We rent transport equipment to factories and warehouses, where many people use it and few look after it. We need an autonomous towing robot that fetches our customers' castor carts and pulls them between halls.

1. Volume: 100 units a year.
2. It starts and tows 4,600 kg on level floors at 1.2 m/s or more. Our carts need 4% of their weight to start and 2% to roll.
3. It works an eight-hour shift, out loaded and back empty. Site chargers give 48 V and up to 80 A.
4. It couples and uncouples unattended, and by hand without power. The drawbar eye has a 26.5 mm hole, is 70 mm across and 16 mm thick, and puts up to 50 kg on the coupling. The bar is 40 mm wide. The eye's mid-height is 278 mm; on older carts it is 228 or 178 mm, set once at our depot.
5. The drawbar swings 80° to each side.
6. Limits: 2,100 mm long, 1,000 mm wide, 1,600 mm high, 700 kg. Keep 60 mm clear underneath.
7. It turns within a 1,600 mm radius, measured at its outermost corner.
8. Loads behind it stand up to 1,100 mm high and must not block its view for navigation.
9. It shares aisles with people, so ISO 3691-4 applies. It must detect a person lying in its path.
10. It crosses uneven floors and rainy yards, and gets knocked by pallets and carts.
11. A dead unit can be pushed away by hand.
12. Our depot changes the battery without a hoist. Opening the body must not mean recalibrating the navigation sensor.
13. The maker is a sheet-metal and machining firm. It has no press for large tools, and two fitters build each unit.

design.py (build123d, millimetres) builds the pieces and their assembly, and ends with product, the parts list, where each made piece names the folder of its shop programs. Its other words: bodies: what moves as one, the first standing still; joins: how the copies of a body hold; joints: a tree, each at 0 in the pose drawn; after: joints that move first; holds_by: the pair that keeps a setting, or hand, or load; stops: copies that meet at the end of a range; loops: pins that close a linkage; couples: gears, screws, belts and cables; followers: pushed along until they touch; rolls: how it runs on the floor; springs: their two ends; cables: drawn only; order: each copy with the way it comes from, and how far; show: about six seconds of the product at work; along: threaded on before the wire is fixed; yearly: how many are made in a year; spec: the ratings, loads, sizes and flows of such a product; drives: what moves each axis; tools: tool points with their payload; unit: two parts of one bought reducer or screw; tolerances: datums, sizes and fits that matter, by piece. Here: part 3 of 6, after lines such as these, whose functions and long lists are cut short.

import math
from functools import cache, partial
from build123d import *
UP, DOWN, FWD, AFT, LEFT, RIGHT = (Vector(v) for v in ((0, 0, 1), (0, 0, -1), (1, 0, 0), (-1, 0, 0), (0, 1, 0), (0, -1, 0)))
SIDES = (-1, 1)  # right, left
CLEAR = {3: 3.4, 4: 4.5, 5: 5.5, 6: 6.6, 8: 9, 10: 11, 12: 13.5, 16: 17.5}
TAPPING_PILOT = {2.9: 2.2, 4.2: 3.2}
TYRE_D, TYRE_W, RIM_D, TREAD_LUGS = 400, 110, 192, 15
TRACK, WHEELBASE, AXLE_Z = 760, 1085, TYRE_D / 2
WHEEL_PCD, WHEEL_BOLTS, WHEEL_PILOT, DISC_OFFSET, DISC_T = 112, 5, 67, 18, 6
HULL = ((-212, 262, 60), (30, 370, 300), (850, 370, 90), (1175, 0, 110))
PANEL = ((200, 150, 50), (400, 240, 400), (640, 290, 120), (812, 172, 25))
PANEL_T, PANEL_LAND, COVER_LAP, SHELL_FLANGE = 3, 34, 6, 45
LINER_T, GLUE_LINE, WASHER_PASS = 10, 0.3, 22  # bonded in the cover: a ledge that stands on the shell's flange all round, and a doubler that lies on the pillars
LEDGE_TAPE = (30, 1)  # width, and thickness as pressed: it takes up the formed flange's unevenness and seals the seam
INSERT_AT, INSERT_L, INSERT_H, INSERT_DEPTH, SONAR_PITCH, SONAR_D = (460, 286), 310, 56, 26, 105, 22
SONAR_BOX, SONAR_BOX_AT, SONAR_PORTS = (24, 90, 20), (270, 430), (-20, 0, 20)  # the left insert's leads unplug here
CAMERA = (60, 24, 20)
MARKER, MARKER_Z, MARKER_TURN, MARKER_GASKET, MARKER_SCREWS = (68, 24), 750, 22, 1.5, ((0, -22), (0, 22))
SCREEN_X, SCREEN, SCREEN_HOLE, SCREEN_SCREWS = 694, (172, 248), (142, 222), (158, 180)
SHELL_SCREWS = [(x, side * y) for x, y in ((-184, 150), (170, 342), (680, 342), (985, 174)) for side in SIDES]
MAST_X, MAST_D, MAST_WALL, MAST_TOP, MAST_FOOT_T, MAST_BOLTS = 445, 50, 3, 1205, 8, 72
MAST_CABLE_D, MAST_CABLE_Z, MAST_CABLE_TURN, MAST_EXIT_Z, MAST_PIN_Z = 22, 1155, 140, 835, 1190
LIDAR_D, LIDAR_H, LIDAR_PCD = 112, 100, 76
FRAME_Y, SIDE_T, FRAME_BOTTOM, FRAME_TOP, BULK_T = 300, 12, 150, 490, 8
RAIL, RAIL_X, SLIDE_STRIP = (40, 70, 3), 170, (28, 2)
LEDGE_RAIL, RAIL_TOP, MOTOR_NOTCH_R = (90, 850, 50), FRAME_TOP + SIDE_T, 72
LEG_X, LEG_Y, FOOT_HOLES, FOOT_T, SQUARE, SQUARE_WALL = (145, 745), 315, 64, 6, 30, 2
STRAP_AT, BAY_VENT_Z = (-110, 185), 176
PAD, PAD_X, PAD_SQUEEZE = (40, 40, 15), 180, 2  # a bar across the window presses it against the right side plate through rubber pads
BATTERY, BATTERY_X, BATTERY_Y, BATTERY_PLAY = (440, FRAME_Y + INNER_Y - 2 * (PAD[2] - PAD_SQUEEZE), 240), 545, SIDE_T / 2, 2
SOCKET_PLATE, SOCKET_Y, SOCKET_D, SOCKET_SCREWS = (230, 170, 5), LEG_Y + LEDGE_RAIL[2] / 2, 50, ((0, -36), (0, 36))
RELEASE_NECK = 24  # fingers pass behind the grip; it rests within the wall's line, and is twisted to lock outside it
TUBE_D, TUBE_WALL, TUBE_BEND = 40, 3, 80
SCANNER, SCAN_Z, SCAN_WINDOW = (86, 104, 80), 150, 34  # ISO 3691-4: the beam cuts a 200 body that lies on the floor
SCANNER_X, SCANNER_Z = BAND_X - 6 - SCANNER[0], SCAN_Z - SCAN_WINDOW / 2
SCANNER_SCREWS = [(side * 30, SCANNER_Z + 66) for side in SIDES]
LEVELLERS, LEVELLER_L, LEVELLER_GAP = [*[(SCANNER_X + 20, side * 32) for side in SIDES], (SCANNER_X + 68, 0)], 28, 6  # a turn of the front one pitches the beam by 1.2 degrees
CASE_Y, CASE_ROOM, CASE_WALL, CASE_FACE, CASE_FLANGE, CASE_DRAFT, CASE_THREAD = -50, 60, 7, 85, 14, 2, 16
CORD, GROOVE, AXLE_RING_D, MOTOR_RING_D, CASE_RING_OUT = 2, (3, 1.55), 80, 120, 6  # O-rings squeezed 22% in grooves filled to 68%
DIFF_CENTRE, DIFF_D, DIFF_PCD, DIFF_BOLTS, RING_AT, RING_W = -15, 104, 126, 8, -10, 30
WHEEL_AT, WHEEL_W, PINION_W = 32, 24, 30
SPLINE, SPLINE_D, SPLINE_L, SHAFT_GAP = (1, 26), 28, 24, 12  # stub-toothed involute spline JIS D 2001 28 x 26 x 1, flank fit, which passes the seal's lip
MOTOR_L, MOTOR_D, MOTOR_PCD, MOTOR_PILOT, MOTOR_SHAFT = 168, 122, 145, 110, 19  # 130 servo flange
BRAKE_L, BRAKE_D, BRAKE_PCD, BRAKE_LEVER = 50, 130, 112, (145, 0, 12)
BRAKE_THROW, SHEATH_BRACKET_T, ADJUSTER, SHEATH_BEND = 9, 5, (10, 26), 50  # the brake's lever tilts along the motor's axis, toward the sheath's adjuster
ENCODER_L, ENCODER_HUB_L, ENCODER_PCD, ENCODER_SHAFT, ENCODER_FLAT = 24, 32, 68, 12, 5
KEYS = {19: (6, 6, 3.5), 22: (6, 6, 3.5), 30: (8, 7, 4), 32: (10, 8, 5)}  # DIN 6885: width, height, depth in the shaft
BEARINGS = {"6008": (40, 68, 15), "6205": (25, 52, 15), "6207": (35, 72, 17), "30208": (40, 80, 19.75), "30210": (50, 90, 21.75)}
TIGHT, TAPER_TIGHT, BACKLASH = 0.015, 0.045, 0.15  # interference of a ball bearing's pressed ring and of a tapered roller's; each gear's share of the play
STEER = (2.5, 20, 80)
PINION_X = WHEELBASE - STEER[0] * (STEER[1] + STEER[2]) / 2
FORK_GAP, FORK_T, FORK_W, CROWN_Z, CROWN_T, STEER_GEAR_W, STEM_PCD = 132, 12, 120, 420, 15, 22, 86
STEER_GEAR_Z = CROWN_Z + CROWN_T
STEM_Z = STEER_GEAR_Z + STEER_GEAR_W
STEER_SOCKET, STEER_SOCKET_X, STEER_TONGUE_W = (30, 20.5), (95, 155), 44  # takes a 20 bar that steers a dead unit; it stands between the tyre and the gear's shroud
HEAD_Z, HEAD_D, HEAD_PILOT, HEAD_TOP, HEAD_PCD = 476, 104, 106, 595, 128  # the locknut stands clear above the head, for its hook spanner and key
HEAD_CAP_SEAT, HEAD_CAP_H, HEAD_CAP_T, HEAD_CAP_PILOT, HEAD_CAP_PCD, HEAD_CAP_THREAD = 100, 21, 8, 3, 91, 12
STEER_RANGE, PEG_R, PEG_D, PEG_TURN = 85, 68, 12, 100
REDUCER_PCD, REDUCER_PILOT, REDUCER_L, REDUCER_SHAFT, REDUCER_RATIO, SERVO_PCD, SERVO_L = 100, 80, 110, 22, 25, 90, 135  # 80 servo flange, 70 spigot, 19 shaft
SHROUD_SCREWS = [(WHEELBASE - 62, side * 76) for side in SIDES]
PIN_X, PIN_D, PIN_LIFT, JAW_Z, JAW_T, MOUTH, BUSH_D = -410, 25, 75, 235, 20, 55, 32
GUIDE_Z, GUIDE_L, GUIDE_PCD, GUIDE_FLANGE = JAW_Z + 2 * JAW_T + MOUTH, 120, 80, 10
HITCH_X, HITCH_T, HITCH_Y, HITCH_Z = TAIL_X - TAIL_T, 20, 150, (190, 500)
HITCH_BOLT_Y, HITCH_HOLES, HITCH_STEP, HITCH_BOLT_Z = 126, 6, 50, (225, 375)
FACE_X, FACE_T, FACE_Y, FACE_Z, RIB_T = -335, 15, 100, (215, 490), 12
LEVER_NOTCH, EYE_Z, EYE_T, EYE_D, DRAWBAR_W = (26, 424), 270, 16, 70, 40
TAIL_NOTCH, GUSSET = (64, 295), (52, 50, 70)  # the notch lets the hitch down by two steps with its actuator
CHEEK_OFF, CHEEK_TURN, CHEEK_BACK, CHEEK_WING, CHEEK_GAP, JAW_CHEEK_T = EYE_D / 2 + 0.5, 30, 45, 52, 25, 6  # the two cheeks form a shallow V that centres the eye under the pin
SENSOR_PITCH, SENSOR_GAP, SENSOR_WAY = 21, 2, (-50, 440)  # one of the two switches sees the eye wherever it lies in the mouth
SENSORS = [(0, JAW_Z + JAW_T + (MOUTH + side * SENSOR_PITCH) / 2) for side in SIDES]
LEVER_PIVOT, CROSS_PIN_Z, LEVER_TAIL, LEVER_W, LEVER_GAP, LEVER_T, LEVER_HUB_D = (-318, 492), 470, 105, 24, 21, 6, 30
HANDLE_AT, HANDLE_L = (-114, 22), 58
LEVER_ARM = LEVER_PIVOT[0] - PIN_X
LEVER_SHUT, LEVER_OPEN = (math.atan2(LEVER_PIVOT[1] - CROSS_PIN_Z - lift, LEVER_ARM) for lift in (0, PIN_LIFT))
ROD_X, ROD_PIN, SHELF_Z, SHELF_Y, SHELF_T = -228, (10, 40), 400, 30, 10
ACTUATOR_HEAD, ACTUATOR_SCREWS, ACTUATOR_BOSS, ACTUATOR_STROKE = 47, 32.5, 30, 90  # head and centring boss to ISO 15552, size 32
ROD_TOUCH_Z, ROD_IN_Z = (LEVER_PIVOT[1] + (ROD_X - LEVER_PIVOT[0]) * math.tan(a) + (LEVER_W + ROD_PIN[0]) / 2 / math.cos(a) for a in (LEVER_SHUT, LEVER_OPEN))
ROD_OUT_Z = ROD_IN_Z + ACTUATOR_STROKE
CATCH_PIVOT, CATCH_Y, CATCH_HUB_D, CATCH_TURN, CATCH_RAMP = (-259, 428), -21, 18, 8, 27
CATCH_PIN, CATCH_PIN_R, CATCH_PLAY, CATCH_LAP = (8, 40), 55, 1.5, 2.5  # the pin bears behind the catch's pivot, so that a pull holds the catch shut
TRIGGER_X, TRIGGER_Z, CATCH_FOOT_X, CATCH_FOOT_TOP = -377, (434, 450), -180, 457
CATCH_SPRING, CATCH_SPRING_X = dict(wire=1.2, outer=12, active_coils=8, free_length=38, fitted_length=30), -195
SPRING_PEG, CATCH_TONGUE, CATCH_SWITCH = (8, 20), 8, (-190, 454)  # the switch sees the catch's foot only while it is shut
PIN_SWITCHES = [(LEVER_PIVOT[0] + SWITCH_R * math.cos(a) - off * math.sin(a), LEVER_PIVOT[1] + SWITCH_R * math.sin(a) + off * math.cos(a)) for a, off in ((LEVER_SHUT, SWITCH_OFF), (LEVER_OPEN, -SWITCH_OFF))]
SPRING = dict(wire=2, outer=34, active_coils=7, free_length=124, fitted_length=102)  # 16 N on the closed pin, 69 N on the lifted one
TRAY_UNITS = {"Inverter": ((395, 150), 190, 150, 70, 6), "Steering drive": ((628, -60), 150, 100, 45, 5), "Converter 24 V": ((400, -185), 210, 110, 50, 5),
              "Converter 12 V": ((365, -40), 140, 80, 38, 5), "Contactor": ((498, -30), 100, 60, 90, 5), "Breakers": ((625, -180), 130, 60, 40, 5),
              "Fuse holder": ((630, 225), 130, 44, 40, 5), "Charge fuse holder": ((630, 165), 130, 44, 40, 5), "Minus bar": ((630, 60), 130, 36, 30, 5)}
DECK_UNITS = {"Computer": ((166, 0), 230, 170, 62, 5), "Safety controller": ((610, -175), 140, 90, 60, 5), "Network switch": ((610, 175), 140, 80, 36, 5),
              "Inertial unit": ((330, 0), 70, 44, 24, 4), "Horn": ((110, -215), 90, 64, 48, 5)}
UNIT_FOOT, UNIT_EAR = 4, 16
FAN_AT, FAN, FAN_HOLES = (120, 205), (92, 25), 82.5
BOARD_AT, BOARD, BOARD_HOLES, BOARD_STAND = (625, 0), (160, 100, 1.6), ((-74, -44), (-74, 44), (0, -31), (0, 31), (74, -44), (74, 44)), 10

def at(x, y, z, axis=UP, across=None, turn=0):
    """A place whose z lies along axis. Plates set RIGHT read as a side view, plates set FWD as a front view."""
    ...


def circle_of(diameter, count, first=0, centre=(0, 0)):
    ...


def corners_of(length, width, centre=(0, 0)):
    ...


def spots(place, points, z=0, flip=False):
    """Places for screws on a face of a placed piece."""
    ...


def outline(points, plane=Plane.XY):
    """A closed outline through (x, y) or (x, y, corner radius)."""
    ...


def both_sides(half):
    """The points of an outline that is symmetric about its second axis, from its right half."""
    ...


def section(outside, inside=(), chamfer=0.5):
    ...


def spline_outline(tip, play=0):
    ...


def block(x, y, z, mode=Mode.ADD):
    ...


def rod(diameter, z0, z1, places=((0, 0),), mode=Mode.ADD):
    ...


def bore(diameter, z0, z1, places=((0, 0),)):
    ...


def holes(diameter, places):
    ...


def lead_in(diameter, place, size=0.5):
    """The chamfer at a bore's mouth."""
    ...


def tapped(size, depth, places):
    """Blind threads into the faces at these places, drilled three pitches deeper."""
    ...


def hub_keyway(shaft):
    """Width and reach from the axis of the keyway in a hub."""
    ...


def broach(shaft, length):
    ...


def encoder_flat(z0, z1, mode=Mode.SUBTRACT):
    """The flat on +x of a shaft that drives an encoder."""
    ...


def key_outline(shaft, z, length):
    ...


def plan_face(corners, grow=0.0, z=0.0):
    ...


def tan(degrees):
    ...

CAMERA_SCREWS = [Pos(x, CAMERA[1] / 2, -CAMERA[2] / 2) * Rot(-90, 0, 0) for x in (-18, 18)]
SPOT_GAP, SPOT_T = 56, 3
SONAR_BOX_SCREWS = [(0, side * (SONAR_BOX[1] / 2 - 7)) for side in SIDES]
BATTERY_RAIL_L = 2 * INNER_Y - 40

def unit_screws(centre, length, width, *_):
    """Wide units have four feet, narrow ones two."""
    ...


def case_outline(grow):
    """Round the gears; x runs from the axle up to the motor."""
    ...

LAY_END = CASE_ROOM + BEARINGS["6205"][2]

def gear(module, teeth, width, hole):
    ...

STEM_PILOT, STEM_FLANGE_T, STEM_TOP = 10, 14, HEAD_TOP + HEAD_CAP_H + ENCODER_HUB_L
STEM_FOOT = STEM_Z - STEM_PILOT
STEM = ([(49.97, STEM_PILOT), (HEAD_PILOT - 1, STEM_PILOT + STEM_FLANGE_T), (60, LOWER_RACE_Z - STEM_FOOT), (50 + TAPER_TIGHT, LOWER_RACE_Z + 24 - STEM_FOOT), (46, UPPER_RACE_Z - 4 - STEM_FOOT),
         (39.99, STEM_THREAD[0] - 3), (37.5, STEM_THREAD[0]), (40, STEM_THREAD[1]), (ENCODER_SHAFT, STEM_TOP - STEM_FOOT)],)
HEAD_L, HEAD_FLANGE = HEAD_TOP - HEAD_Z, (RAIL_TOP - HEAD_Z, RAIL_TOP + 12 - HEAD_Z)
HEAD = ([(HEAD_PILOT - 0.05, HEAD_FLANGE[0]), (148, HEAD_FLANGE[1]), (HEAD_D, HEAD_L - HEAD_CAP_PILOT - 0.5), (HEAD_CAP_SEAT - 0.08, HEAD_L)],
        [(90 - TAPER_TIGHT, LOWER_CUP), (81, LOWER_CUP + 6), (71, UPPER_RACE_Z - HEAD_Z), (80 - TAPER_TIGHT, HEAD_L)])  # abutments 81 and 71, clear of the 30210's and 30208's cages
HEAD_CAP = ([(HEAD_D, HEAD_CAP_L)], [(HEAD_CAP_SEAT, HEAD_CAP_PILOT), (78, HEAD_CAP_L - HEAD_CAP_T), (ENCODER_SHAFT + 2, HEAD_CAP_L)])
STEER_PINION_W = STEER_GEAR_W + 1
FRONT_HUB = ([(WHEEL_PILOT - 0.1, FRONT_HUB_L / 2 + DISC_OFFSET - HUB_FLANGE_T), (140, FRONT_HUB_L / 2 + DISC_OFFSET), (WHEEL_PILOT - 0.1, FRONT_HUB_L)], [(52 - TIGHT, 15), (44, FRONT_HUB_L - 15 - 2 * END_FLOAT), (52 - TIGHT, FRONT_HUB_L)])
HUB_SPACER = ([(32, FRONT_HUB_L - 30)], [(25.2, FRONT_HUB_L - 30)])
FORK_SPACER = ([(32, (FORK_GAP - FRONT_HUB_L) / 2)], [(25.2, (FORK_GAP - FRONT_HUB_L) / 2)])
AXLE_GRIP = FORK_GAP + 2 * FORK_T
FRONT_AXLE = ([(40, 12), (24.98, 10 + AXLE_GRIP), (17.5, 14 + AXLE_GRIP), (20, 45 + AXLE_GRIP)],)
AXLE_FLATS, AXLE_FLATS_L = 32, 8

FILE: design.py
def make_fork_crown():
    with BuildPart() as crown:
        with BuildSketch():
            RectangleRounded(FORK_W, AXLE_GRIP + 12, 10)
        extrude(amount=CROWN_T)
        block((0, STEER_SOCKET_X[1]), (-STEER_TONGUE_W / 2, STEER_TONGUE_W / 2), (0, CROWN_T))
        holes(CLEAR[10], circle_of(STEM_PCD, 6))
    return crown.part


def make_steering_socket():
    """Blind, so that the bar stops short of the tyre."""
    (size, hole), length = STEER_SOCKET, STEER_SOCKET_X[1] - STEER_SOCKET_X[0]
    with BuildPart() as socket:
        block((-size / 2, size / 2), (-size / 2, size / 2), (0, length))
        bore(hole, 12, length)
    return socket.part


def make_steering_gear():
    with BuildPart() as wheel:
        add(gear(STEER[0], STEER[2], STEER_GEAR_W, 50))
        holes(CLEAR[10], circle_of(STEM_PCD, 6))
        holes(PEG_D, [(PEG_R, 0)])
    return wheel.part


def make_steering_pinion():
    with BuildPart() as pinion:
        add(gear(*STEER[:2], STEER_PINION_W, REDUCER_SHAFT))
        broach(REDUCER_SHAFT, STEER_PINION_W)
    return pinion.part


def make_stem():
    with BuildPart() as stem:
        revolve(section(*STEM), Axis.Z)
        holes(10, circle_of(STEM_PCD, 6))
        encoder_flat(STEM_TOP - STEM_FOOT - ENCODER_HUB_L, STEM_TOP - STEM_FOOT)
    return stem.part


def make_steering_head():
    with BuildPart() as head:
        revolve(section(*HEAD), Axis.Z)
        holes(CLEAR[10], circle_of(HEAD_PCD, 4, 45))
        tapped(5, HEAD_CAP_THREAD, spots(Location(), circle_of(HEAD_CAP_PCD, 4, 45), HEAD_L))
    return head.part


def make_head_cap():
    """Covers the locknut, and centres the encoder on the head."""
    with BuildPart() as cap:
        revolve(section(*HEAD_CAP), Axis.Z)
        holes(CLEAR[5], circle_of(HEAD_CAP_PCD, 4, 45))
        holes(4, circle_of(ENCODER_PCD, 2, 90))
    return cap.part


def make_gear_shroud():
    """Hangs under the steering deck round the gear and its pinion; drawn about the steering axis."""
    low, shoulder, pinion = STEER_GEAR_Z + 1, STEM_Z + 4, (PINION_X - WHEELBASE, 0)
    bosses = [(x - WHEELBASE, y) for x, y in SHROUD_SCREWS]
    with BuildPart() as shroud:
        rod(218, low, shoulder + 2)
        rod(156, shoulder, FRAME_TOP)
        rod(68, low, FRAME_TOP - 2, [pinion])
        rod(11, shoulder, FRAME_TOP, bosses)
        bore(214, low, shoulder)
        bore(152, low, FRAME_TOP)
        bore(64, low, FRAME_TOP, [pinion])
        bore(TAPPING_PILOT[4.2], FRAME_TOP - 18, FRAME_TOP, bosses)
    return shroud.part


def make_front_hub():
    with BuildPart() as hub:
        revolve(section(*FRONT_HUB), Axis.Z)
        holes(12, circle_of(WHEEL_PCD, WHEEL_BOLTS))
    return hub.part


def make_hub_spacer():
    with BuildPart() as spacer:
        revolve(section(*HUB_SPACER), Axis.Z)
    return spacer.part


def make_fork_spacer():
    with BuildPart() as spacer:
        revolve(section(*FORK_SPACER), Axis.Z)
    return spacer.part


def make_front_axle():
    with BuildPart() as axle:
        revolve(section(*FRONT_AXLE), Axis.Z)
        for side in SIDES:
            block((side * AXLE_FLATS / 2, side * AXLE_FLATS), (-20, 20), (0, AXLE_FLATS_L), Mode.SUBTRACT)
    return axle.part


# ---------------------------------------------------------------- hitch

JAW_BUSH = ([(BUSH_D + 0.06, JAW_T)], [(PIN_D, JAW_T)])
COLLAR_T = 6
HITCH_PIN = ([(PIN_D - 0.15, GUIDE_Z - JAW_Z), (42, GUIDE_Z + COLLAR_T - JAW_Z), (19.8, CROSS_PIN_Z + 13 - JAW_Z)], (), 1.5)
PIN_GUIDE = ([(96, GUIDE_FLANGE), (64, GUIDE_L)], [(46, COLLAR_T + SPRING["fitted_length"]), (20, GUIDE_L)], 1)
LEVER_HUB_L = 2 * (FACE_Y - RIB_T) - 1
LEVER_BUSH = (16, 20, 20)
LEVER_HUB = ([(LEVER_HUB_D, LEVER_HUB_L)], [(LEVER_BUSH[1], LEVER_BUSH[2]), (17, LEVER_HUB_L - LEVER_BUSH[2]), (LEVER_BUSH[1], LEVER_HUB_L)])
CLEVIS_GRIP = LEVER_GAP + 2 * LEVER_T + 1
CLEVIS_PIN = ([(15, 3), (9.95, 3 + CLEVIS_GRIP), (8, 4.1 + CLEVIS_GRIP), (9.95, 7 + CLEVIS_GRIP)],)  # groove for a DIN 6799 8 clip
LEVER_GRIP = 2 * FACE_Y + 1
LEVER_SHAFT = ([(22, 4), (15.95, 4 + LEVER_GRIP), (12, 5.4 + LEVER_GRIP), (15.95, 10 + LEVER_GRIP)],)  # groove for a DIN 6799 12 clip
LEVER_HANDLE = ([(32, 14), (LEVER_GAP, HANDLE_L)], (), 2)
CATCH_LUG_Y = CATCH_Y - LEVER_T / 2 - SENSOR_GAP
CATCH_HUB_L, CATCH_BUSH = SHELF_Y - LEVER_T - CATCH_LUG_Y - 1, (10, 13, 10)
CATCH_HUB = ([(CATCH_HUB_D, CATCH_HUB_L)], [(CATCH_BUSH[1], CATCH_BUSH[2]), (11, CATCH_HUB_L - CATCH_BUSH[2]), (CATCH_BUSH[1], CATCH_HUB_L)])
CATCH_GRIP = CATCH_HUB_L + 2 * LEVER_T + 2
CATCH_SHAFT = ([(15, 3), (9.95, 3 + CATCH_GRIP), (8, 4.1 + CATCH_GRIP), (9.95, 7 + CATCH_GRIP)],)  # groove for a DIN 6799 8 clip
CATCH_FOOT_Z = SHELF_Z + SHELF_T + CATCH_SPRING["fitted_length"]


def make_hitch_plate():
    (low, high), (notch_y, notch_z) = HITCH_Z, LEVER_NOTCH
    with BuildPart() as plate:
        extrude(outline(both_sides([(HITCH_Y, low, 8), (HITCH_Y, high, 8), (notch_y, high), (notch_y, notch_z, 10)])), HITCH_T, dir=UP)
        holes(CLEAR[16], [(side * HITCH_BOLT_Y, HITCH_BOLT_Z[0] + k * HITCH_STEP) for side in SIDES for k in range(HITCH_HOLES)])
        holes(20, [SENSOR_WAY])
    return plate.part


def make_hitch_rib():
    """Its head reaches back over the face."""
    x0, x1, top = HITCH_X - HITCH_T, FACE_X - FACE_T - 10, LEVER_PIVOT[1] + 22
    with BuildPart() as rib:
        extrude(outline([(x0, FACE_Z[0]), (x0, top, 8), (x1, top, 8), (x1, FACE_Z[1], 8), (FACE_X, FACE_Z[1]), (FACE_X, FACE_Z[0])]), RIB_T, dir=UP)
        holes(16.2, [LEVER_PIVOT])
    return rib.part


def make_hitch_face():
    """The catch's trigger rests on the floor of its notch."""
    (low, high), notch_y = FACE_Z, LEVER_NOTCH[0] + 4
    with BuildPart() as face:
        extrude(outline(both_sides([(FACE_Y, low, 6), (FACE_Y, high, 6), (notch_y, high), (notch_y, TRIGGER_Z[0], 4)])), FACE_T, dir=UP)
        holes(12, SENSORS)
    return face.part


def make_jaw():
    """Drawn about the pin. Both jaws are alike; the upper one's threads hold the guide."""
    back = FACE_X - FACE_T - PIN_X
    half = [(back, FACE_Y - 12), (-14, FACE_Y - 16, 16), (-52, 34, 30)]
    with BuildPart() as jaw:
        extrude(outline([(x, -y, *r) for x, y, *r in half[::-1]] + half), JAW_T, dir=UP)
        holes(BUSH_D, [(0, 0)])
        holes(6, circle_of(GUIDE_PCD, 4, 45))
    return jaw.part


CHEEK_FACE, CHEEK_RUN, CHEEK_OUT = (Vector(*circle_of(2, 1, turn)[0]) for turn in (CHEEK_TURN, CHEEK_TURN + 90, CHEEK_BACK))
CHEEK_R = 2 * JAW_CHEEK_T
CHEEK_NOSE = CHEEK_FACE * (CHEEK_OFF + CHEEK_R)
CHEEK_NOSE += CHEEK_RUN * ((DRAWBAR_W / 2 + 1 + CHEEK_R - CHEEK_NOSE.X) / CHEEK_RUN.X)  # the bend's centre: it lies ahead of a drawbar that stands square across


def make_jaw_cheek():
    """Drawn in plan about the pin: half of the V, and a wing bent forward to the face."""
    def line(radius):
        wing = UP.cross(CHEEK_OUT)
        start = CHEEK_NOSE - CHEEK_FACE * radius + CHEEK_RUN * ((CHEEK_GAP / 2 - CHEEK_NOSE.Y + CHEEK_R * CHEEK_FACE.Y) / CHEEK_RUN.Y)
        corner = CHEEK_NOSE + (wing - CHEEK_FACE) * (radius / (1 - wing.dot(CHEEK_FACE)))
        end = CHEEK_NOSE + wing * radius + CHEEK_OUT * (CHEEK_WING - CHEEK_R)
        return [(start.X, start.Y), (corner.X, corner.Y, radius), (end.X, end.Y)]

    with BuildPart() as cheek:
        extrude(outline(line(CHEEK_R) + line(CHEEK_R - JAW_CHEEK_T)[::-1]), MOUTH / 2, both=True)
    return cheek.part


def make_jaw_gusset():
    """Two of them box in the guide's foot."""
    x, (_, length, height) = FACE_X - FACE_T, GUSSET
    with BuildPart() as gusset:
        extrude(outline([(x, GUIDE_Z), (x, GUIDE_Z + height), (x - length, GUIDE_Z + height, 16), (x - length, GUIDE_Z)]), RIB_T, dir=UP)
    return gusset.part


def make_jaw_bush():
    with BuildPart() as bush:
        revolve(section(*JAW_BUSH), Axis.Z)
    return bush.part


def make_hitch_pin():
    with BuildPart() as pin:
        revolve(section(*HITCH_PIN), Axis.Z)
        bore(10, -20, 20, [at(0, 0, CROSS_PIN_Z - JAW_Z, LEFT)])
    return pin.part


def make_pin_guide():
    with BuildPart() as guide:
        revolve(section(*PIN_GUIDE), Axis.Z)
        holes(CLEAR[6], circle_of(GUIDE_PCD, 4, 45))
    return guide.part


def coil(sizes):
    with BuildPart() as spring:
        rod(sizes["outer"], 0, sizes["fitted_length"])
        bore(sizes["outer"] - 2 * sizes["wire"], 0, sizes["fitted_length"])
    return spring.part


def make_pin_spring():
    return coil(SPRING)


def make_lever_arm():
    """A slot for the hitch pin's cross pin, a horn for the handle, and a tail for the catch's pin and the actuator."""
    far, (x, y), half = LEVER_ARM / math.cos(LEVER_OPEN), HANDLE_AT, LEVER_W / 2
    with BuildPart() as arm:
        with BuildSketch():
            add(outline([(LEVER_TAIL, -half, 8), (LEVER_TAIL, half, 4), (x + half, half, 6), (x + half, y + 18, 6), (x - half, y + 18, 6), (x - half, -half, 16)]))
            Circle(LEVER_HUB_D / 2 + 6)
            with Locations((-(LEVER_ARM + far) / 2, 0)):
                SlotCenterToCenter(far - LEVER_ARM + 2, 10.2, mode=Mode.SUBTRACT)
        extrude(amount=LEVER_T)
        holes(LEVER_HUB_D + 0.2, [(0, 0)])
        holes(CATCH_PIN[0], [(CATCH_PIN_R, 0)])
    return arm.part


def make_lever_handle():
    with BuildPart() as handle:
        revolve(section(*LEVER_HANDLE), Axis.Z)
    return handle.part


def make_lever_hub():
    with BuildPart() as hub:
        revolve(section(*LEVER_HUB), Axis.Z)
    return hub.part


def make_lever_shaft():
    with BuildPart() as shaft:
        revolve(section(*LEVER_SHAFT), Axis.Z)
    return shaft.part


def make_clevis_pin():
    with BuildPart() as pin:
        revolve(section(*CLEVIS_PIN), Axis.Z)
    return pin.part


def make_actuator_lug():
    """A shelf on the hitch plate's back, drawn about the rod. The actuator hangs under it, centred by its boss; an ear carries the catch's spring."""
    back, front, right, ear = HITCH_X - ROD_X, ACTUATOR_HEAD / 2 + 4, CATCH_LUG_Y - LEVER_T, CATCH_FOOT_X - ROD_X
    with BuildPart() as lug:
        extrude(outline([(back, right), (ear, right, 8), (ear, CATCH_Y + 10, 8), (front, CATCH_Y + 10, 5), (front, SHELF_Y, 8), (back, SHELF_Y)]), SHELF_T, dir=UP)
        holes(ACTUATOR_BOSS, [(0, 0)])
        lead_in(ACTUATOR_BOSS, at(0, 0, 0, DOWN))
        holes(CLEAR[6], corners_of(ACTUATOR_SCREWS, ACTUATOR_SCREWS))
        holes(SPRING_PEG[0], [(CATCH_SPRING_X - ROD_X, CATCH_Y)])
    return lug.part


def make_switch_plate():
    """Braces the shelf, and holds the catch's shaft and the two switches beside the lever's tail."""
    low, (x, z) = SHELF_Z + SHELF_T, PIN_SWITCHES[0]
    with BuildPart() as plate:
        extrude(outline([(HITCH_X, low), (x + 14, low), (x + 14, z + 14, 10), (HITCH_X, z + 14, 10)]), LEVER_T, dir=UP)
        holes(12, PIN_SWITCHES)
        holes(CATCH_BUSH[0] + 0.2, [CATCH_PIVOT])
    return plate.part


def make_catch_lug():
    """Holds the other end of the catch's shaft, and reaches over the spring with the catch's switch."""
    low, foot, (x, z) = SHELF_Z + SHELF_T, CATCH_SPRING_X - 15, CATCH_SWITCH
    with BuildPart() as lug:
        extrude(outline([(HITCH_X, low), (foot, low), (foot, z - 12, 6), (x + 12, z - 12, 10), (x + 12, z + 12, 10), (HITCH_X, z + 12)]), LEVER_T, dir=UP)
        holes(12, [CATCH_SWITCH])
        holes(CATCH_BUSH[0] + 0.2, [CATCH_PIVOT])
    return lug.part


def when_open(x, z, radius):
    """The corner of the catch that stands here once it is wedged open."""
    corner = Vector(CATCH_PIVOT) + (Vector(x, z) - Vector(CATCH_PIVOT)).rotate(Axis.Z, CATCH_TURN)
    return corner.X, corner.Y, radius


def make_catch():
    """Drawn shut, from the right: the trigger, the prong under the tail's pin, the prong that the actuator's pin wedges forward, and the foot on the spring."""
    (x, z), (low, high) = CATCH_PIVOT, TRIGGER_Z
    tip = LEVER_PIVOT[0] + CATCH_PIN_R * math.cos(LEVER_SHUT) - CATCH_LAP
    seat = LEVER_PIVOT[1] + CATCH_PIN_R * math.sin(LEVER_SHUT) - CATCH_PIN[0] / 2 - CATCH_PLAY
    dwell, tongue = ROD_X + ROD_PIN[0] / 2, LEVER_T / 2
    trigger = [(x, low), (TRIGGER_X, low, 4), (TRIGGER_X, high, 8)]
    lock = [(tip + 5, high, 5), (tip, seat), (tip + 18, seat, 3), (tip + 27, high, 5)]
    wedge = [when_open(dwell, high - 6, 5), when_open(dwell, ROD_TOUCH_Z, 4), when_open(dwell + 18, ROD_TOUCH_Z + 18 * tan(CATCH_RAMP), 2)]
    foot = [(dwell + 18, CATCH_FOOT_TOP, 4), (CATCH_FOOT_X, CATCH_FOOT_TOP, 4), (CATCH_FOOT_X, CATCH_FOOT_Z, 4),
            *[(CATCH_SPRING_X + dx, CATCH_FOOT_Z - dz) for dx, dz in both_sides([(tongue, 0), (tongue, CATCH_TONGUE)])], (dwell + 8, CATCH_FOOT_Z, 20), (x, z - CATCH_HUB_D / 2)]
    with BuildPart() as catch:
        extrude(outline(trigger + lock + wedge + foot), LEVER_T, dir=UP)
        rod(CATCH_HUB_D + 10, 0, LEVER_T, [CATCH_PIVOT])
        holes(CATCH_HUB_D + 0.2, [CATCH_PIVOT])
    return catch.part


def make_catch_hub():
    with BuildPart() as hub:
        revolve(section(*CATCH_HUB), Axis.Z)
    return hub.part


def make_catch_shaft():
    with BuildPart() as shaft:
        revolve(section(*CATCH_SHAFT), Axis.Z)
    return shaft.part


def make_catch_spring():
    return coil(CATCH_SPRING)


# ---------------------------------------------------------------- standard parts

CAP_HEAD = {3: 5.5, 4: 7, 5: 8.5, 6: 10, 8: 13, 10: 16, 12: 18}
BUTTON_HEAD = {3: 5.7, 4: 7.6, 5: 9.5, 6: 10.5, 8: 14}
HEXAGON = {6: (10, 4), 8: (13, 5.3), 10: (16, 6.4), 12: (18, 7.5), 16: (24, 10), 20: (30, 12.5)}
LOCKNUT = {6: (5.2, 7), 8: (6.8, 9.2), 20: (18, 24)}
WASHER, WIDE_WASHER = {12: (13, 24, 2.5), 16: (17, 30, 3), 20: (21, 37, 3)}, (6.4, 18, 1.6)
WEDGE_WASHER = (6.5, 10.8, 1.8)
E_CLIP = {8: (16, 1), 12: (23, 1.3)}
PLUG_TIGHT = 0.8  # rubber plugs and grommets


def hexagon(flats, z0, z1, mode=Mode.ADD):
    with BuildSketch(Plane.XY.offset(z0)) as sketch:
        RegularPolygon(flats / 2, 6, major_radius=False)
    extrude(sketch.sketch, z1 - z0, dir=UP, mode=mode)

def make_standard(name):
    norm, size = name.split()
    d, length = ([float(n) for n in size.lstrip("M").split("x")] + [0])[:2]
    shank = [(0, -length), (d / 2 - min(0.6, 0.12 * d), -length), (d / 2, min(0.6, 0.12 * d) - length), (d / 2, 0)]
    with BuildPart() as part:
        if norm == "ISO4762":
            r = CAP_HEAD[d] / 2
            revolve(outline([*shank, (r, 0), (r, 0.9 * d), (0.9 * r, d), (0, d)], Plane.XZ), Axis.Z)
            hexagon(0.8 * d, 0.45 * d, d, Mode.SUBTRACT)
        elif norm == "ISO7380":
            r = BUTTON_HEAD[d] / 2
            revolve(outline([*shank, (r, 0), (r, 0.08 * d), (0.9 * r, 0.22 * d), (0.42 * r, 0.55 * d), (0, 0.55 * d)], Plane.XZ), Axis.Z)
            hexagon(0.6 * d, 0.2 * d, d, Mode.SUBTRACT)
        elif norm == "TAPPING":
            revolve(outline([(0, -length), (0.1 * d, -length), (d / 2, 0.8 * d - length), (d / 2, 0), (0.95 * d, 0), (0.95 * d, 0.48 * d), (0.62 * d, 0.83 * d), (0, 0.83 * d)], Plane.XZ), Axis.Z)
        elif norm == "ISO4026":
            revolve(outline([*shank, (0, 0)], Plane.XZ), Axis.Z)
            hexagon(d / 2, -0.65 * d, 0, Mode.SUBTRACT)
        elif norm == "ISO4017":
            revolve(outline([*shank, (0, 0)], Plane.XZ), Axis.Z)
            hexagon(HEXAGON[d][0], 0, HEXAGON[d][1])
        elif norm == "ISO10511":
            hexagon(HEXAGON[d][0], 0, LOCKNUT[d][0])
            rod(0.9 * HEXAGON[d][0], 0, LOCKNUT[d][1])
            holes(d, [(0, 0)])
        elif norm == "ISO7089":
            rod(WASHER[d][1], 0, WASHER[d][2])
            holes(WASHER[d][0], [(0, 0)])
        elif norm == "ORING":
            Torus((d + length) / 2, length / 2)
        elif norm == "INSERT":
            rod(d + 1, -length, 0)
            holes(d, [(0, 0)])
        elif norm == "ISO2338":
            revolve(section([(d, length)], (), d / 10), Axis.Z)
        elif norm == "DIN6799":
            rod(E_CLIP[d][0], 0, E_CLIP[d][1])
            holes(d, [(0, 0)])
            block((0, d), (-0.42 * d, 0.42 * d), (0, 2), Mode.SUBTRACT)
    return part.part


def make_ring(hole, diameter, length):
    """Seals, plain bushes, spring pins and other plain rings."""
    with BuildPart() as ring:
        revolve(section([(diameter, length)], [(hole, length)], 0.3), Axis.Z)
    return ring.part


def make_lip_seal(shaft, bore_d, width):
    """As sold: its lip is under the shaft's size, and its rubber jacket over the bore's."""
    return make_ring(shaft - 0.6, bore_d + 0.3, width)


def make_case_seal():
    path = case_outline(CASE_RING_OUT).wire()
    with BuildPart() as cord:
        with BuildSketch(Plane(path @ 0, z_dir=path % 0)):
            Circle(CORD / 2)
        sweep(path=path)
    return cord.part


def make_bearing_ring(number, outer, balls):
    hole, diameter, width = BEARINGS[number]
    race, cone = (hole + 0.32 * (diameter - hole)) / 2, 7 * (len(number) == 5)
    with BuildPart() as ring:
        edge, gap = (diameter / 2, 0.3) if outer else (hole / 2, 0)
        revolve(outline([(edge, 0, 1), (race + gap + cone, 0), (race + gap, width), (edge, width, 1)], Plane.XZ), Axis.Z)
        if balls:
            with Locations((0, 0, width / 2)):
                Torus(race, (diameter - hole) / 8 + gap / 2, mode=Mode.SUBTRACT if outer else Mode.ADD)
    return ring.part


def make_key(shaft, length):
    with BuildPart() as key:
        extrude(key_outline(shaft, 0, length), KEYS[shaft][1], dir=FWD)
    return key.part


def make_panel_nut(thread, flats, height):
    with BuildPart() as nut:
        hexagon(flats, 0, height)
        holes(thread, [(0, 0)])
    return nut.part


def make_shaft_locknut():
    with BuildPart() as nut:
        revolve(section([(50, 2), (58, 11)], [(40, 11)]), Axis.Z)
        with PolarLocations(29, 4):
            Box(5, 6, 24, mode=Mode.SUBTRACT)
    return nut.part


def make_plug():
    with BuildPart() as plug:
        rod(12, -12, 0)
        hexagon(19, 0, 9)
    return plug.part


def make_spacer():
    with BuildPart() as spacer:
        hexagon(5.5, 0, BOARD_STAND)
        rod(3, -5, 0)
        bore(3, 3, BOARD_STAND)
    return spacer.part


# ---------------------------------------------------------------- bought units

def make_tyre():
    r, half, bead = TYRE_D / 2, TYRE_W / 2, RIM_D / 2
    side = [(bead, half - 5), (bead + 4, half - 1), (bead + 24, half - 1), (bead + 28, half - 4), (bead + 40, half, 30), (r - 4, half - 1, 15)]
    with BuildPart() as tyre:
        revolve(outline([*side, (r, 22), (r, -22), *[(x, -y, *radius) for x, y, *radius in side[::-1]]], Plane.XZ), Axis.Z)
        for way in SIDES:
            with Locations((0, 0, way * (half - 15))), PolarLocations(r, TREAD_LUGS, start_angle=12 + way * 6):
                Box(30, 8, 54, rotation=(way * 12, 0, 0), mode=Mode.SUBTRACT)
    return tyre.part


def make_rim():
    r, half, disc = RIM_D / 2, TYRE_W / 2 - 5, DISC_OFFSET
    with BuildPart() as rim:
        revolve(outline([(r, -half), (r, half), (r - 9, half), (r - 12, disc + 16), (r - 22, disc + DISC_T), (WHEEL_PILOT / 2, disc + DISC_T), (WHEEL_PILOT / 2, disc), (r - 5, disc), (r - 5, -half)], Plane.XZ), Axis.Z)
        holes(CLEAR[12], circle_of(WHEEL_PCD, WHEEL_BOLTS))
    return rim.part


DIFF_ROOM = 33


def make_differential_case():
    low, high = DIFF_CENTRE - DIFF_ROOM - 8, DIFF_CENTRE + DIFF_ROOM + 8
    with BuildPart() as case:
        rod(40 + TIGHT, -LAY_END, LAY_END)
        rod(46, -CASE_ROOM, CASE_ROOM)
        rod(DIFF_D - 0.03, low, high)
        rod(148, RING_AT - 12, RING_AT)
        holes(30.6, [(0, 0)])
        bore(84, DIFF_CENTRE - DIFF_ROOM, DIFF_CENTRE + DIFF_ROOM)
        block((-60, 60), (-22, 22), (DIFF_CENTRE - DIFF_ROOM + 3, RING_AT - 14), Mode.SUBTRACT)
        bore(14, -48, 48, [at(0, 0, DIFF_CENTRE, LEFT)])
        holes(10, circle_of(DIFF_PCD, DIFF_BOLTS))
    return case.part


def make_differential_spider():
    """The cross pin with its two bevel pinions, drawn to their pitch cones."""
    half = [(7, 48), (7, 36), (20.5, 36), (20.5, 34), (12, 20), (7, 20)]
    with BuildPart() as spider:
        revolve(outline([(0, 48), *half, *[(r, -z) for r, z in half[::-1]], (0, -48)], Plane.XZ), Axis.Z)
    return spider.part


def make_side_gear():
    with BuildPart() as wheel:
        revolve(outline([(0, SHAFT_GAP), (19, SHAFT_GAP), (33, 21), (33, 26), (24, 26), (24, DIFF_ROOM - 0.2), (0, DIFF_ROOM - 0.2)], Plane.XZ), Axis.Z)
        extrude(spline_outline(SPLINE_D, 0.06), DIFF_ROOM, dir=UP, mode=Mode.SUBTRACT)
        holes(SPLINE_D - 2 * SPLINE[0], [(0, 0)])
    return wheel.part


def key_on(shaft, z0, z1):
    width, height, depth = KEYS[shaft]
    block((0, shaft / 2 + height - depth), (-width / 2, width / 2), (z0, z1))


MOTOR_STUDS = [(MOTOR_D / 2 + 30, 0, z) for z in (50, 80, 110)]
MOTOR_PLUG = (MOTOR_D / 2 + 14, 0, MOTOR_L - 8)


def make_traction_motor():
    with BuildPart() as motor:
        with BuildSketch():
            RectangleRounded(130, 130, 10)
        extrude(amount=14)
        rod(MOTOR_PILOT - 0.05, -4, 0)
        rod(MOTOR_D, 0, MOTOR_L)
        for z in range(30, MOTOR_L - 20, 12):
            bore(MOTOR_D + 1, z, z + 5)
            rod(MOTOR_D - 10, z, z + 5)
        rod(130, MOTOR_L - 16, MOTOR_L)
        block((MOTOR_D / 2 - 12, MOTOR_D / 2 + 20), (-24, 24), (30, 130))
        rod(14, -12, 0, [at(*p, FWD) for p in (*MOTOR_STUDS, MOTOR_PLUG)])
        holes(25.4, [(0, 0)])
        bore(71, 20, MOTOR_L - 20)
        bore(CLEAR[8], 0, 14, circle_of(MOTOR_PCD, 4, 45))
        bore(6, MOTOR_L - 14, MOTOR_L, circle_of(BRAKE_PCD, 3, 60))
    return motor.part


PINION_AT = CASE_ROOM - 1 - PINION_W - CASE_FACE
BRAKE_CLIP, BRAKE_CLIP_Z = (18, 23, 1.2), MOTOR_L + 25


def make_traction_rotor():
    with BuildPart() as rotor:
        rod(MOTOR_SHAFT, PINION_AT + 0.3, 0)
        key_on(MOTOR_SHAFT, PINION_AT + 3, PINION_AT + PINION_W - 2)
        rod(25, PINION_AT + PINION_W, MOTOR_L + 1)
        rod(70, 21, MOTOR_L - 21)
        rod(MOTOR_SHAFT, 0, MOTOR_L + BRAKE_L - 10)
        key_on(MOTOR_SHAFT, MOTOR_L + 3, MOTOR_L + 23)
        bore(MOTOR_SHAFT + 1, BRAKE_CLIP_Z, BRAKE_CLIP_Z + BRAKE_CLIP[2] + 0.1)
        rod(BRAKE_CLIP[0], BRAKE_CLIP_Z, BRAKE_CLIP_Z + 2)
        rod(ENCODER_SHAFT, 0, MOTOR_L + BRAKE_L + ENCODER_HUB_L)
        encoder_flat(MOTOR_L + BRAKE_L, MOTOR_L + BRAKE_L + ENCODER_HUB_L)
        bore(6, PINION_AT, PINION_AT + 18)
    return rotor.part


BRAKE_PIVOT, BRAKE_LEAD = at(0, 0, BRAKE_LEVER[2], LEFT), Rot(0, 0, -45) * at(70, 0, 38, FWD)


def make_brake():
    with BuildPart() as brake:
        rod(BRAKE_D, 0, BRAKE_L)
        rod(14, -10, 0, [BRAKE_LEAD])
        rod(8, -71, 71, [BRAKE_PIVOT])
        bore(90, 0, 14)
        holes(32, [(0, 0)])
        holes(CLEAR[6], circle_of(BRAKE_PCD, 3, 60))
        bore(4, BRAKE_L - 10, BRAKE_L, circle_of(ENCODER_PCD, 2, 90))
    return brake.part


def make_brake_lever():
    """A yoke on the brake's two trunnions, with an eye for the wire's nipple."""
    reach, _, z = BRAKE_LEVER
    with BuildPart() as lever:
        rod(142, z - 7, z + 7)
        block((0, reach + 10), (-10, 10), (z - 4, z + 4))
        bore(135, 0, BRAKE_L)
        block((-BRAKE_D, -9), (-BRAKE_D, BRAKE_D), (0, BRAKE_L), Mode.SUBTRACT)
        for side in SIDES:
            rod(13, side * (BRAKE_D / 2 + 0.2), side * 69, [BRAKE_PIVOT])
        bore(8.1, -BRAKE_D, BRAKE_D, [BRAKE_PIVOT])
        holes(2.5, [(reach, 0)])
    return lever.part


def make_sheath_adjuster():
    """Drawn from the face that its lock nut bears on; the sheath ends in its head."""
    below, above = ADJUSTER
    with BuildPart() as adjuster:
        rod(6, -below, above)
        hexagon(10, 0, 3.2)
        hexagon(9, above - 12, above)
        bore(6.2, above - 8, above)
        holes(2.6, [(0, 0)])
    return adjuster.part


def make_brake_disc():
    with BuildPart() as disc:
        revolve(section([(88, 12), (30, 24)], [(MOTOR_SHAFT, 24)]), Axis.Z)
        broach(MOTOR_SHAFT, 24)
    return disc.part


def make_circlip():
    with BuildPart() as clip:
        add(make_ring(*BRAKE_CLIP))
        block((-BRAKE_CLIP[1], 0), (-1, 1), (0, BRAKE_CLIP[2]), Mode.SUBTRACT)
    return clip.part


def make_encoder():
    with BuildPart() as encoder:
        rod(58, 0, ENCODER_L)
        with BuildSketch():
            SlotOverall(ENCODER_PCD + 14, 14, rotation=90)
        extrude(amount=2)
        block((20, 38), (-7, 7), (5, 19))
        holes(22.4, [(0, 0)])
        holes(CLEAR[4], circle_of(ENCODER_PCD, 2, 90))
    return encoder.part


SET_SCREW = at(11, 0, ENCODER_HUB_L - 4, FWD)


def make_encoder_hub():
    with BuildPart() as hub:
        rod(22, 0.5, ENCODER_HUB_L)
        holes(ENCODER_SHAFT, [(0, 0)])
        encoder_flat(0.5, ENCODER_HUB_L, Mode.ADD)
        bore(3, 0, -8, [SET_SCREW])
    return hub.part


def make_reducer():
    with BuildPart() as case:
        with BuildSketch():
            RectangleRounded(90, 90, 8)
        extrude(amount=10)
        with BuildSketch(Plane.XY.offset(REDUCER_L - 14)):
            RectangleRounded(82, 82, 8, rotation=45)
        extrude(amount=14)
        rod(REDUCER_PILOT - 0.05, -4, REDUCER_L)
        holes(30.4, [(0, 0)])
        bore(60, 10, REDUCER_L)
        bore(70, REDUCER_L - 4, REDUCER_L)
        bore(CLEAR[6], 0, 10, circle_of(REDUCER_PCD, 4, 45))
        bore(5, REDUCER_L - 14, REDUCER_L, circle_of(SERVO_PCD, 4))
    return case.part


STEER_PINION_Z = STEER_GEAR_Z + 1


def make_reducer_output():
    low = STEER_PINION_Z - RAIL_TOP
    with BuildPart() as shaft:
        rod(REDUCER_SHAFT, low + 0.3, 0)
        key_on(REDUCER_SHAFT, low + 3, low + STEER_PINION_W - 2)
        rod(30, low + STEER_PINION_W, 12)
        rod(59, 10.5, 50)
        bore(6, low, low + 18)
    return shaft.part


def make_reducer_input():
    with BuildPart() as sun:
        rod(59, 50.5, 68)
        rod(38, 68, REDUCER_L - 6)
        bore(19, REDUCER_L - 36, REDUCER_L)
        width, reach = hub_keyway(19)
        block((0, reach), (-width / 2, width / 2), (REDUCER_L - 36, REDUCER_L), Mode.SUBTRACT)
    return sun.part


SERVO_PLUGS = [Rot(0, 0, 135) * at(52, 0, z, FWD) for z in (SERVO_L - 55, SERVO_L - 20)]


def make_servo():
    with BuildPart() as servo:
        with BuildSketch():
            RectangleRounded(80, 80, 8, rotation=45)
        extrude(amount=10)
        rod(69.95, -3, 0)
        rod(78, 0, SERVO_L)
        rod(18, -20, 0, SERVO_PLUGS)
        bore(20.4, -3, 20)
        bore(45, 14, SERVO_L - 30)
        bore(CLEAR[5], 0, 10, circle_of(SERVO_PCD, 4))
    return servo.part


def make_servo_rotor():
    with BuildPart() as rotor:
        rod(19, -35, 0)
        key_on(19, -33, -8)
        rod(24, -6, -3.2)
        rod(20, -4, 16)
        rod(44, 14.5, SERVO_L - 30.5)
    return rotor.part


ACTUATOR_LEAD = (41, 0, -28)


def make_actuator():
    """Drawn from its head downward."""
    foot = -ACTUATOR_STROKE - 50
    with BuildPart() as case:
        with BuildSketch():
            RectangleRounded(ACTUATOR_HEAD, ACTUATOR_HEAD, 4)
        extrude(amount=-20)
        rod(ACTUATOR_BOSS - 0.1, 0, SHELF_T)
        rod(40, foot, 0)
        block((-20, 62), (-20, 20), (foot - 35, foot))
        rod(38, foot, ACTUATOR_LEAD[2], [ACTUATOR_LEAD[:2]])
        bore(20.2, foot + 8, SHELF_T)
        bore(6, -14, 0, corners_of(ACTUATOR_SCREWS, ACTUATOR_SCREWS))
    return case.part


def make_actuator_rod():
    with BuildPart() as ram:
        rod(20, -40, ROD_OUT_Z - SHELF_Z + 11)
        bore(ROD_PIN[0], -20, 20, [at(0, 0, ROD_OUT_Z - SHELF_Z, LEFT)])
    return ram.part


def make_proximity_switch(below, above):
    """Drawn from the face that its nut bears on."""
    with BuildPart() as switch:
        rod(12, -below, above)
        hexagon(17, 0, 4)
    return switch.part


BATTERY_BUS, BATTERY_PLUG_AT, BATTERY_PLUG = (735, 120), (735, 215), (36, 80, 44)


def make_battery():
    """Its sockets, its two lifting handles and the handle that draws it out are all sunk in the case."""
    length, width, height = BATTERY
    on_top = lambda x, y: (x - BATTERY_X, y - BATTERY_Y, height)
    with BuildPart() as pack:
        with BuildSketch():
            RectangleRounded(length, width, 14)
        extrude(amount=height)
        bore(26, -10, 0, [on_top(*BATTERY_BUS)])
        with Locations(on_top(*BATTERY_PLUG_AT)):
            Box(BATTERY_PLUG[0] + 0.4, BATTERY_PLUG[1] + 0.4, BATTERY_PLUG[2], mode=Mode.SUBTRACT)
        for handle in (*[at(0, side * 220, height) for side in SIDES], at(0, width / 2, height - 50, LEFT)):
            with Locations(handle):
                Box(120, 50, 60, mode=Mode.SUBTRACT)
            rod(10, -62, 62, [handle * at(0, 0, -6, FWD)])
    return pack.part


def make_battery_plug():
    """Stands half in the pack's socket; pulled by its bow, it leaves nothing live."""
    length, width, height = BATTERY_PLUG
    with BuildPart() as plug:
        Box(length, width, height)
        block((length / 2 - 8, length / 2), (-width / 2, width / 2), (0, height + 16))
        block((0, length), (8 - width / 2, width / 2 - 8), (height / 2, height + 8), Mode.SUBTRACT)
    return plug.part


def make_slide_strip():
    with BuildPart() as strip:
        Box(SLIDE_STRIP[0], BATTERY_RAIL_L, SLIDE_STRIP[1], align=(Align.CENTER, Align.CENTER, Align.MAX))
    return strip.part


def make_battery_pad():
    with BuildPart() as pad:
        Box(*PAD, align=(Align.CENTER, Align.CENTER, Align.MAX))
    return pad.part


TERMINALS = {"Inverter": (3, 4), "Steering drive": (2, 4), "Converter 24 V": (2, 2), "Converter 12 V": (2, 2), "Contactor": (2, 2), "Breakers": (2, 4), "Fuse holder": (1, 2), "Charge fuse holder": (1, 2),
             "Minus bar": (1, 6), "Computer": (2, 5), "Safety controller": (3, 6), "Network switch": (2, 2), "Inertial unit": (1, 1), "Horn": (1, 1)}
TERMINAL_H = 8


def terminal_spots(name):
    """Studs and keyed sockets on a unit's top, in rows."""
    _, length, width, *_ = {**TRAY_UNITS, **DECK_UNITS}[name]
    rows, across = TERMINALS[name]
    return [((length - 2 * UNIT_EAR) * ((k + 0.5) / across - 0.5), width * ((row + 0.5) / rows - 0.5)) for row in range(rows) for k in range(across)]


def make_unit(name):
    _, length, width, height, screw = {**TRAY_UNITS, **DECK_UNITS}[name]
    with BuildPart() as unit:
        with BuildSketch():
            RectangleRounded(length, width, 4)
        extrude(amount=UNIT_FOOT)
        with BuildSketch():
            RectangleRounded(length - 2 * UNIT_EAR, width, 6)
        extrude(amount=height)
        if width > 95:
            with Locations((0, 0, height / 2 + UNIT_FOOT)), GridLocations(12, width, int(length - 3 * UNIT_EAR) // 12, 2):
                Box(6, 16, height, mode=Mode.SUBTRACT)
        rod(14, height, height + TERMINAL_H, terminal_spots(name))
        holes(CLEAR[screw], unit_screws((0, 0), length, width))
    return unit.part


def make_fan():
    size, height = FAN
    with BuildPart() as fan:
        with BuildSketch():
            RectangleRounded(size, size, 6)
            Circle(size / 2 - 3, mode=Mode.SUBTRACT)
        extrude(amount=height)
        rod(36, 3, height)
        for diameter in (52, 70):
            add(make_ring(diameter - 4, diameter, 2).moved(Pos(0, 0, height - 2)))
        with Locations((0, 0, height - 1)), PolarLocations(size / 4 + 6, 4):
            Box(size / 2 - 14, 4, 2)
        holes(CLEAR[4], corners_of(FAN_HOLES, FAN_HOLES))
    return fan.part


def make_lidar():
    with BuildPart() as lidar:
        revolve(section([(LIDAR_D, 26), (LIDAR_D - 5, LIDAR_H - 22), (LIDAR_D, LIDAR_H)], (), 2), Axis.Z)
        with Locations(Rot(0, 0, MAST_CABLE_TURN) * Pos(63, 0, 16)):
            Box(24, 16, 16)
        bore(5, 0, 10, circle_of(LIDAR_PCD, 4))
    return lidar.part


def make_scanner():
    depth, width, height = SCANNER
    with BuildPart() as scanner:
        extrude(outline([(0, -width / 2), (depth, -width / 2, 40), (depth, width / 2, 40), (0, width / 2)], Plane.XY.offset(SCAN_WINDOW)), height - SCAN_WINDOW, dir=UP)
        with Locations((depth - 43, 0, 0)):
            Cone(32, 41, SCAN_WINDOW, align=(Align.CENTER, Align.CENTER, Align.MIN))
        bore(6, 0, 12, [at(0, y, z - SCANNER_Z, FWD) for y, z in SCANNER_SCREWS])
    return scanner.part


def make_leveller():
    """A hollow jack screw: its foot bears on the bracket, and the screw through it draws the two together."""
    with BuildPart() as screw:
        revolve(section([((9, 12), 1.5), (12, LEVELLER_L - 5)]), Axis.Z)
        hexagon(13, LEVELLER_L - 5, LEVELLER_L)
        holes(7, [(0, 0)])
    return screw.part


def make_camera():
    with BuildPart() as camera:
        with BuildSketch(Plane.XY.offset(-CAMERA[2])):
            RectangleRounded(*CAMERA[:2], 4)
        extrude(amount=CAMERA[2])
        bore(12, -1.5, 0, [(x, 0) for x in (-19, 0, 19)])
        bore(3, 0, -8, CAMERA_SCREWS)
    return camera.part


def make_sonar():
    with BuildPart() as sensor:
        rod(SONAR_D, -24, 0)
        revolve(section([(30, 6), (24, 14)], (), 1), Axis.Z)
    return sensor.part


SONAR_SOCKETS = [at(-SONAR_BOX[0] / 2 - 8, y, SONAR_BOX[2] - 6, AFT) for y in SONAR_PORTS]


def make_sonar_box():
    with BuildPart() as box:
        with BuildSketch():
            RectangleRounded(*SONAR_BOX[:2], 4)
        extrude(amount=SONAR_BOX[2])
        rod(10, -8, 0, SONAR_SOCKETS)
        holes(CLEAR[4], SONAR_BOX_SCREWS)
    return box.part


def make_stop_button():
    with BuildPart() as button:
        rod(22, -42, 0)
        revolve(section([(30, 12), (22, 18), (40, 34)], (), 3), Axis.Z)
    return button.part


def make_push_button():
    with BuildPart() as button:
        rod(22, -36, 0)
        revolve(section([(29, 3), (20, 4.5)]), Axis.Z)
    return button.part


def make_screen():
    with BuildPart() as screen:
        with BuildSketch():
            RectangleRounded(*SCREEN, 6)
        extrude(amount=7)
        block((1 - SCREEN_HOLE[0] / 2, SCREEN_HOLE[0] / 2 - 1), (5 - SCREEN_HOLE[1] / 2, SCREEN_HOLE[1] / 2 - 5), (-30, 0))
        block((-68, 68), (-108, 108), (6.5, 7), Mode.SUBTRACT)
        bore(4, 0, 6, corners_of(*SCREEN_SCREWS))
    return screen.part


def make_antenna():
    with BuildPart() as antenna:
        revolve(outline([(0, -18), (8, -18), (8, 0), (36, 0), (35, 50, 200), (30, 95, 8), (0, 95)], Plane.XZ), Axis.Z)
    return antenna.part


def make_ledge_tape():
    width, thickness = LEDGE_TAPE
    with BuildPart() as tape:
        for inward, mode in ((SHELL_FLANGE - width, Mode.ADD), (SHELL_FLANGE, Mode.SUBTRACT)):
            extrude(plan_face(HULL, -inward), thickness, dir=UP, mode=mode)
        holes(WASHER_PASS, SHELL_SCREWS)
    return tape.part


def make_panel_gasket():
    with BuildPart() as gasket:
        for inward, mode in ((1, Mode.ADD), (6, Mode.SUBTRACT)):
            extrude(plan_face(PANEL, -inward), 2.4, dir=UP, mode=mode)
    return gasket.part


def make_mast_grommet():
    with BuildPart() as grommet:
        revolve(section([(MAST_D + 12, 2), (MAST_D + 8, 2 + PANEL_T), (MAST_D + 14, 5 + PANEL_T)], [(MAST_D, 5 + PANEL_T)]), Axis.Z)
    return grommet.part


SPOT_RISE, SPOT_FACE = 38, 74


def make_spot_lamp():
    with BuildPart() as lamp:
        for x, wide, high in ((26, 42, 30), (40, 66, 41), (58, 75, 46), (SPOT_FACE, 76, 47)):
            with BuildSketch(Plane.YZ.offset(x)), Locations((0, SPOT_RISE)):
                Ellipse(wide, high)
        loft()
        extrude(outline([(-14, -14, 12), (14, -14), (32, 14), (32, 56), (-14, 20, 12)], Plane.XZ), SPOT_GAP / 2, both=True)
        with Locations((0, 0, SPOT_RISE)):
            for y in (-56, -44, 44, 56):
                block((24, 50), (y - 1.5, y + 1.5), (-22, 22))
        bore(CLEAR[8], -SPOT_GAP, SPOT_GAP, [at(0, 0, 0, RIGHT)])
    return lamp.part


def make_spot_lens():
    with BuildPart() as lens:
        with BuildSketch(Plane.YZ.offset(SPOT_FACE)), Locations((0, SPOT_RISE)):
            Ellipse(66, 38)
        extrude(amount=3)
    return lens.part


def make_marker_gasket():
    with BuildPart() as gasket:
        with BuildSketch():
            SlotOverall(*MARKER, rotation=90)
        extrude(amount=MARKER_GASKET)
        holes(CLEAR[4], MARKER_SCREWS)
        holes(8, [(0, 0)])
    return gasket.part


def make_marker_lamp():
    with BuildPart() as lamp:
        with BuildSketch():
            SlotOverall(*MARKER, rotation=90)
        extrude(amount=13, taper=12)
        bore(TAPPING_PILOT[4.2], 0, 11.5, MARKER_SCREWS)
    return lamp.part


def make_wall_unit(knob):
    """The charging inlet, or the isolator with its knob."""
    with BuildPart() as unit:
        with BuildSketch():
            RectangleRounded(66, 90, 12)
        extrude(amount=4)
        rod(SOCKET_D, -40, 16)
        bore(40, 4, 16)
        if knob:
            block((-5, 5), (-21, 21), (4, 16))
        holes(CLEAR[4], SOCKET_SCREWS)
    return unit.part


def make_release_body():
    with BuildPart() as body:
        rod(16, -40, 0)
        rod(22, 0, 4)
        bore(10.2, -34, 4)
        holes(2.6, [(0, 0)])
    return body.part


def make_release_handle():
    with BuildPart() as handle:
        rod(10, -34, RELEASE_NECK)
        rod(11, -30, 30, [at(0, 0, RELEASE_NECK, LEFT)])
    return handle.part


def make_static_strap():
    with BuildPart() as strap:
        block((-12, 12), (-STRAP_AT[1], 14), (0, 4))
        holes(CLEAR[8], [(0, 0)])
    return strap.part


def make_tube_plug():
    with BuildPart() as plug:
        revolve(section([(TUBE_D, 4), (TUBE_D - 2 * TUBE_WALL + PLUG_TIGHT, 18)], (), 1), Axis.Z)
    return plug.part


def make_rail_plug():
    with BuildPart() as plug:
        for size, radius, length in ((SQUARE, 2 * SQUARE_WALL, -4), (SQUARE - 2 * SQUARE_WALL + PLUG_TIGHT, SQUARE_WALL + PLUG_TIGHT / 2, 10)):
            with BuildSketch():
                RectangleRounded(size, size, radius)
            extrude(amount=length)
    return plug.part
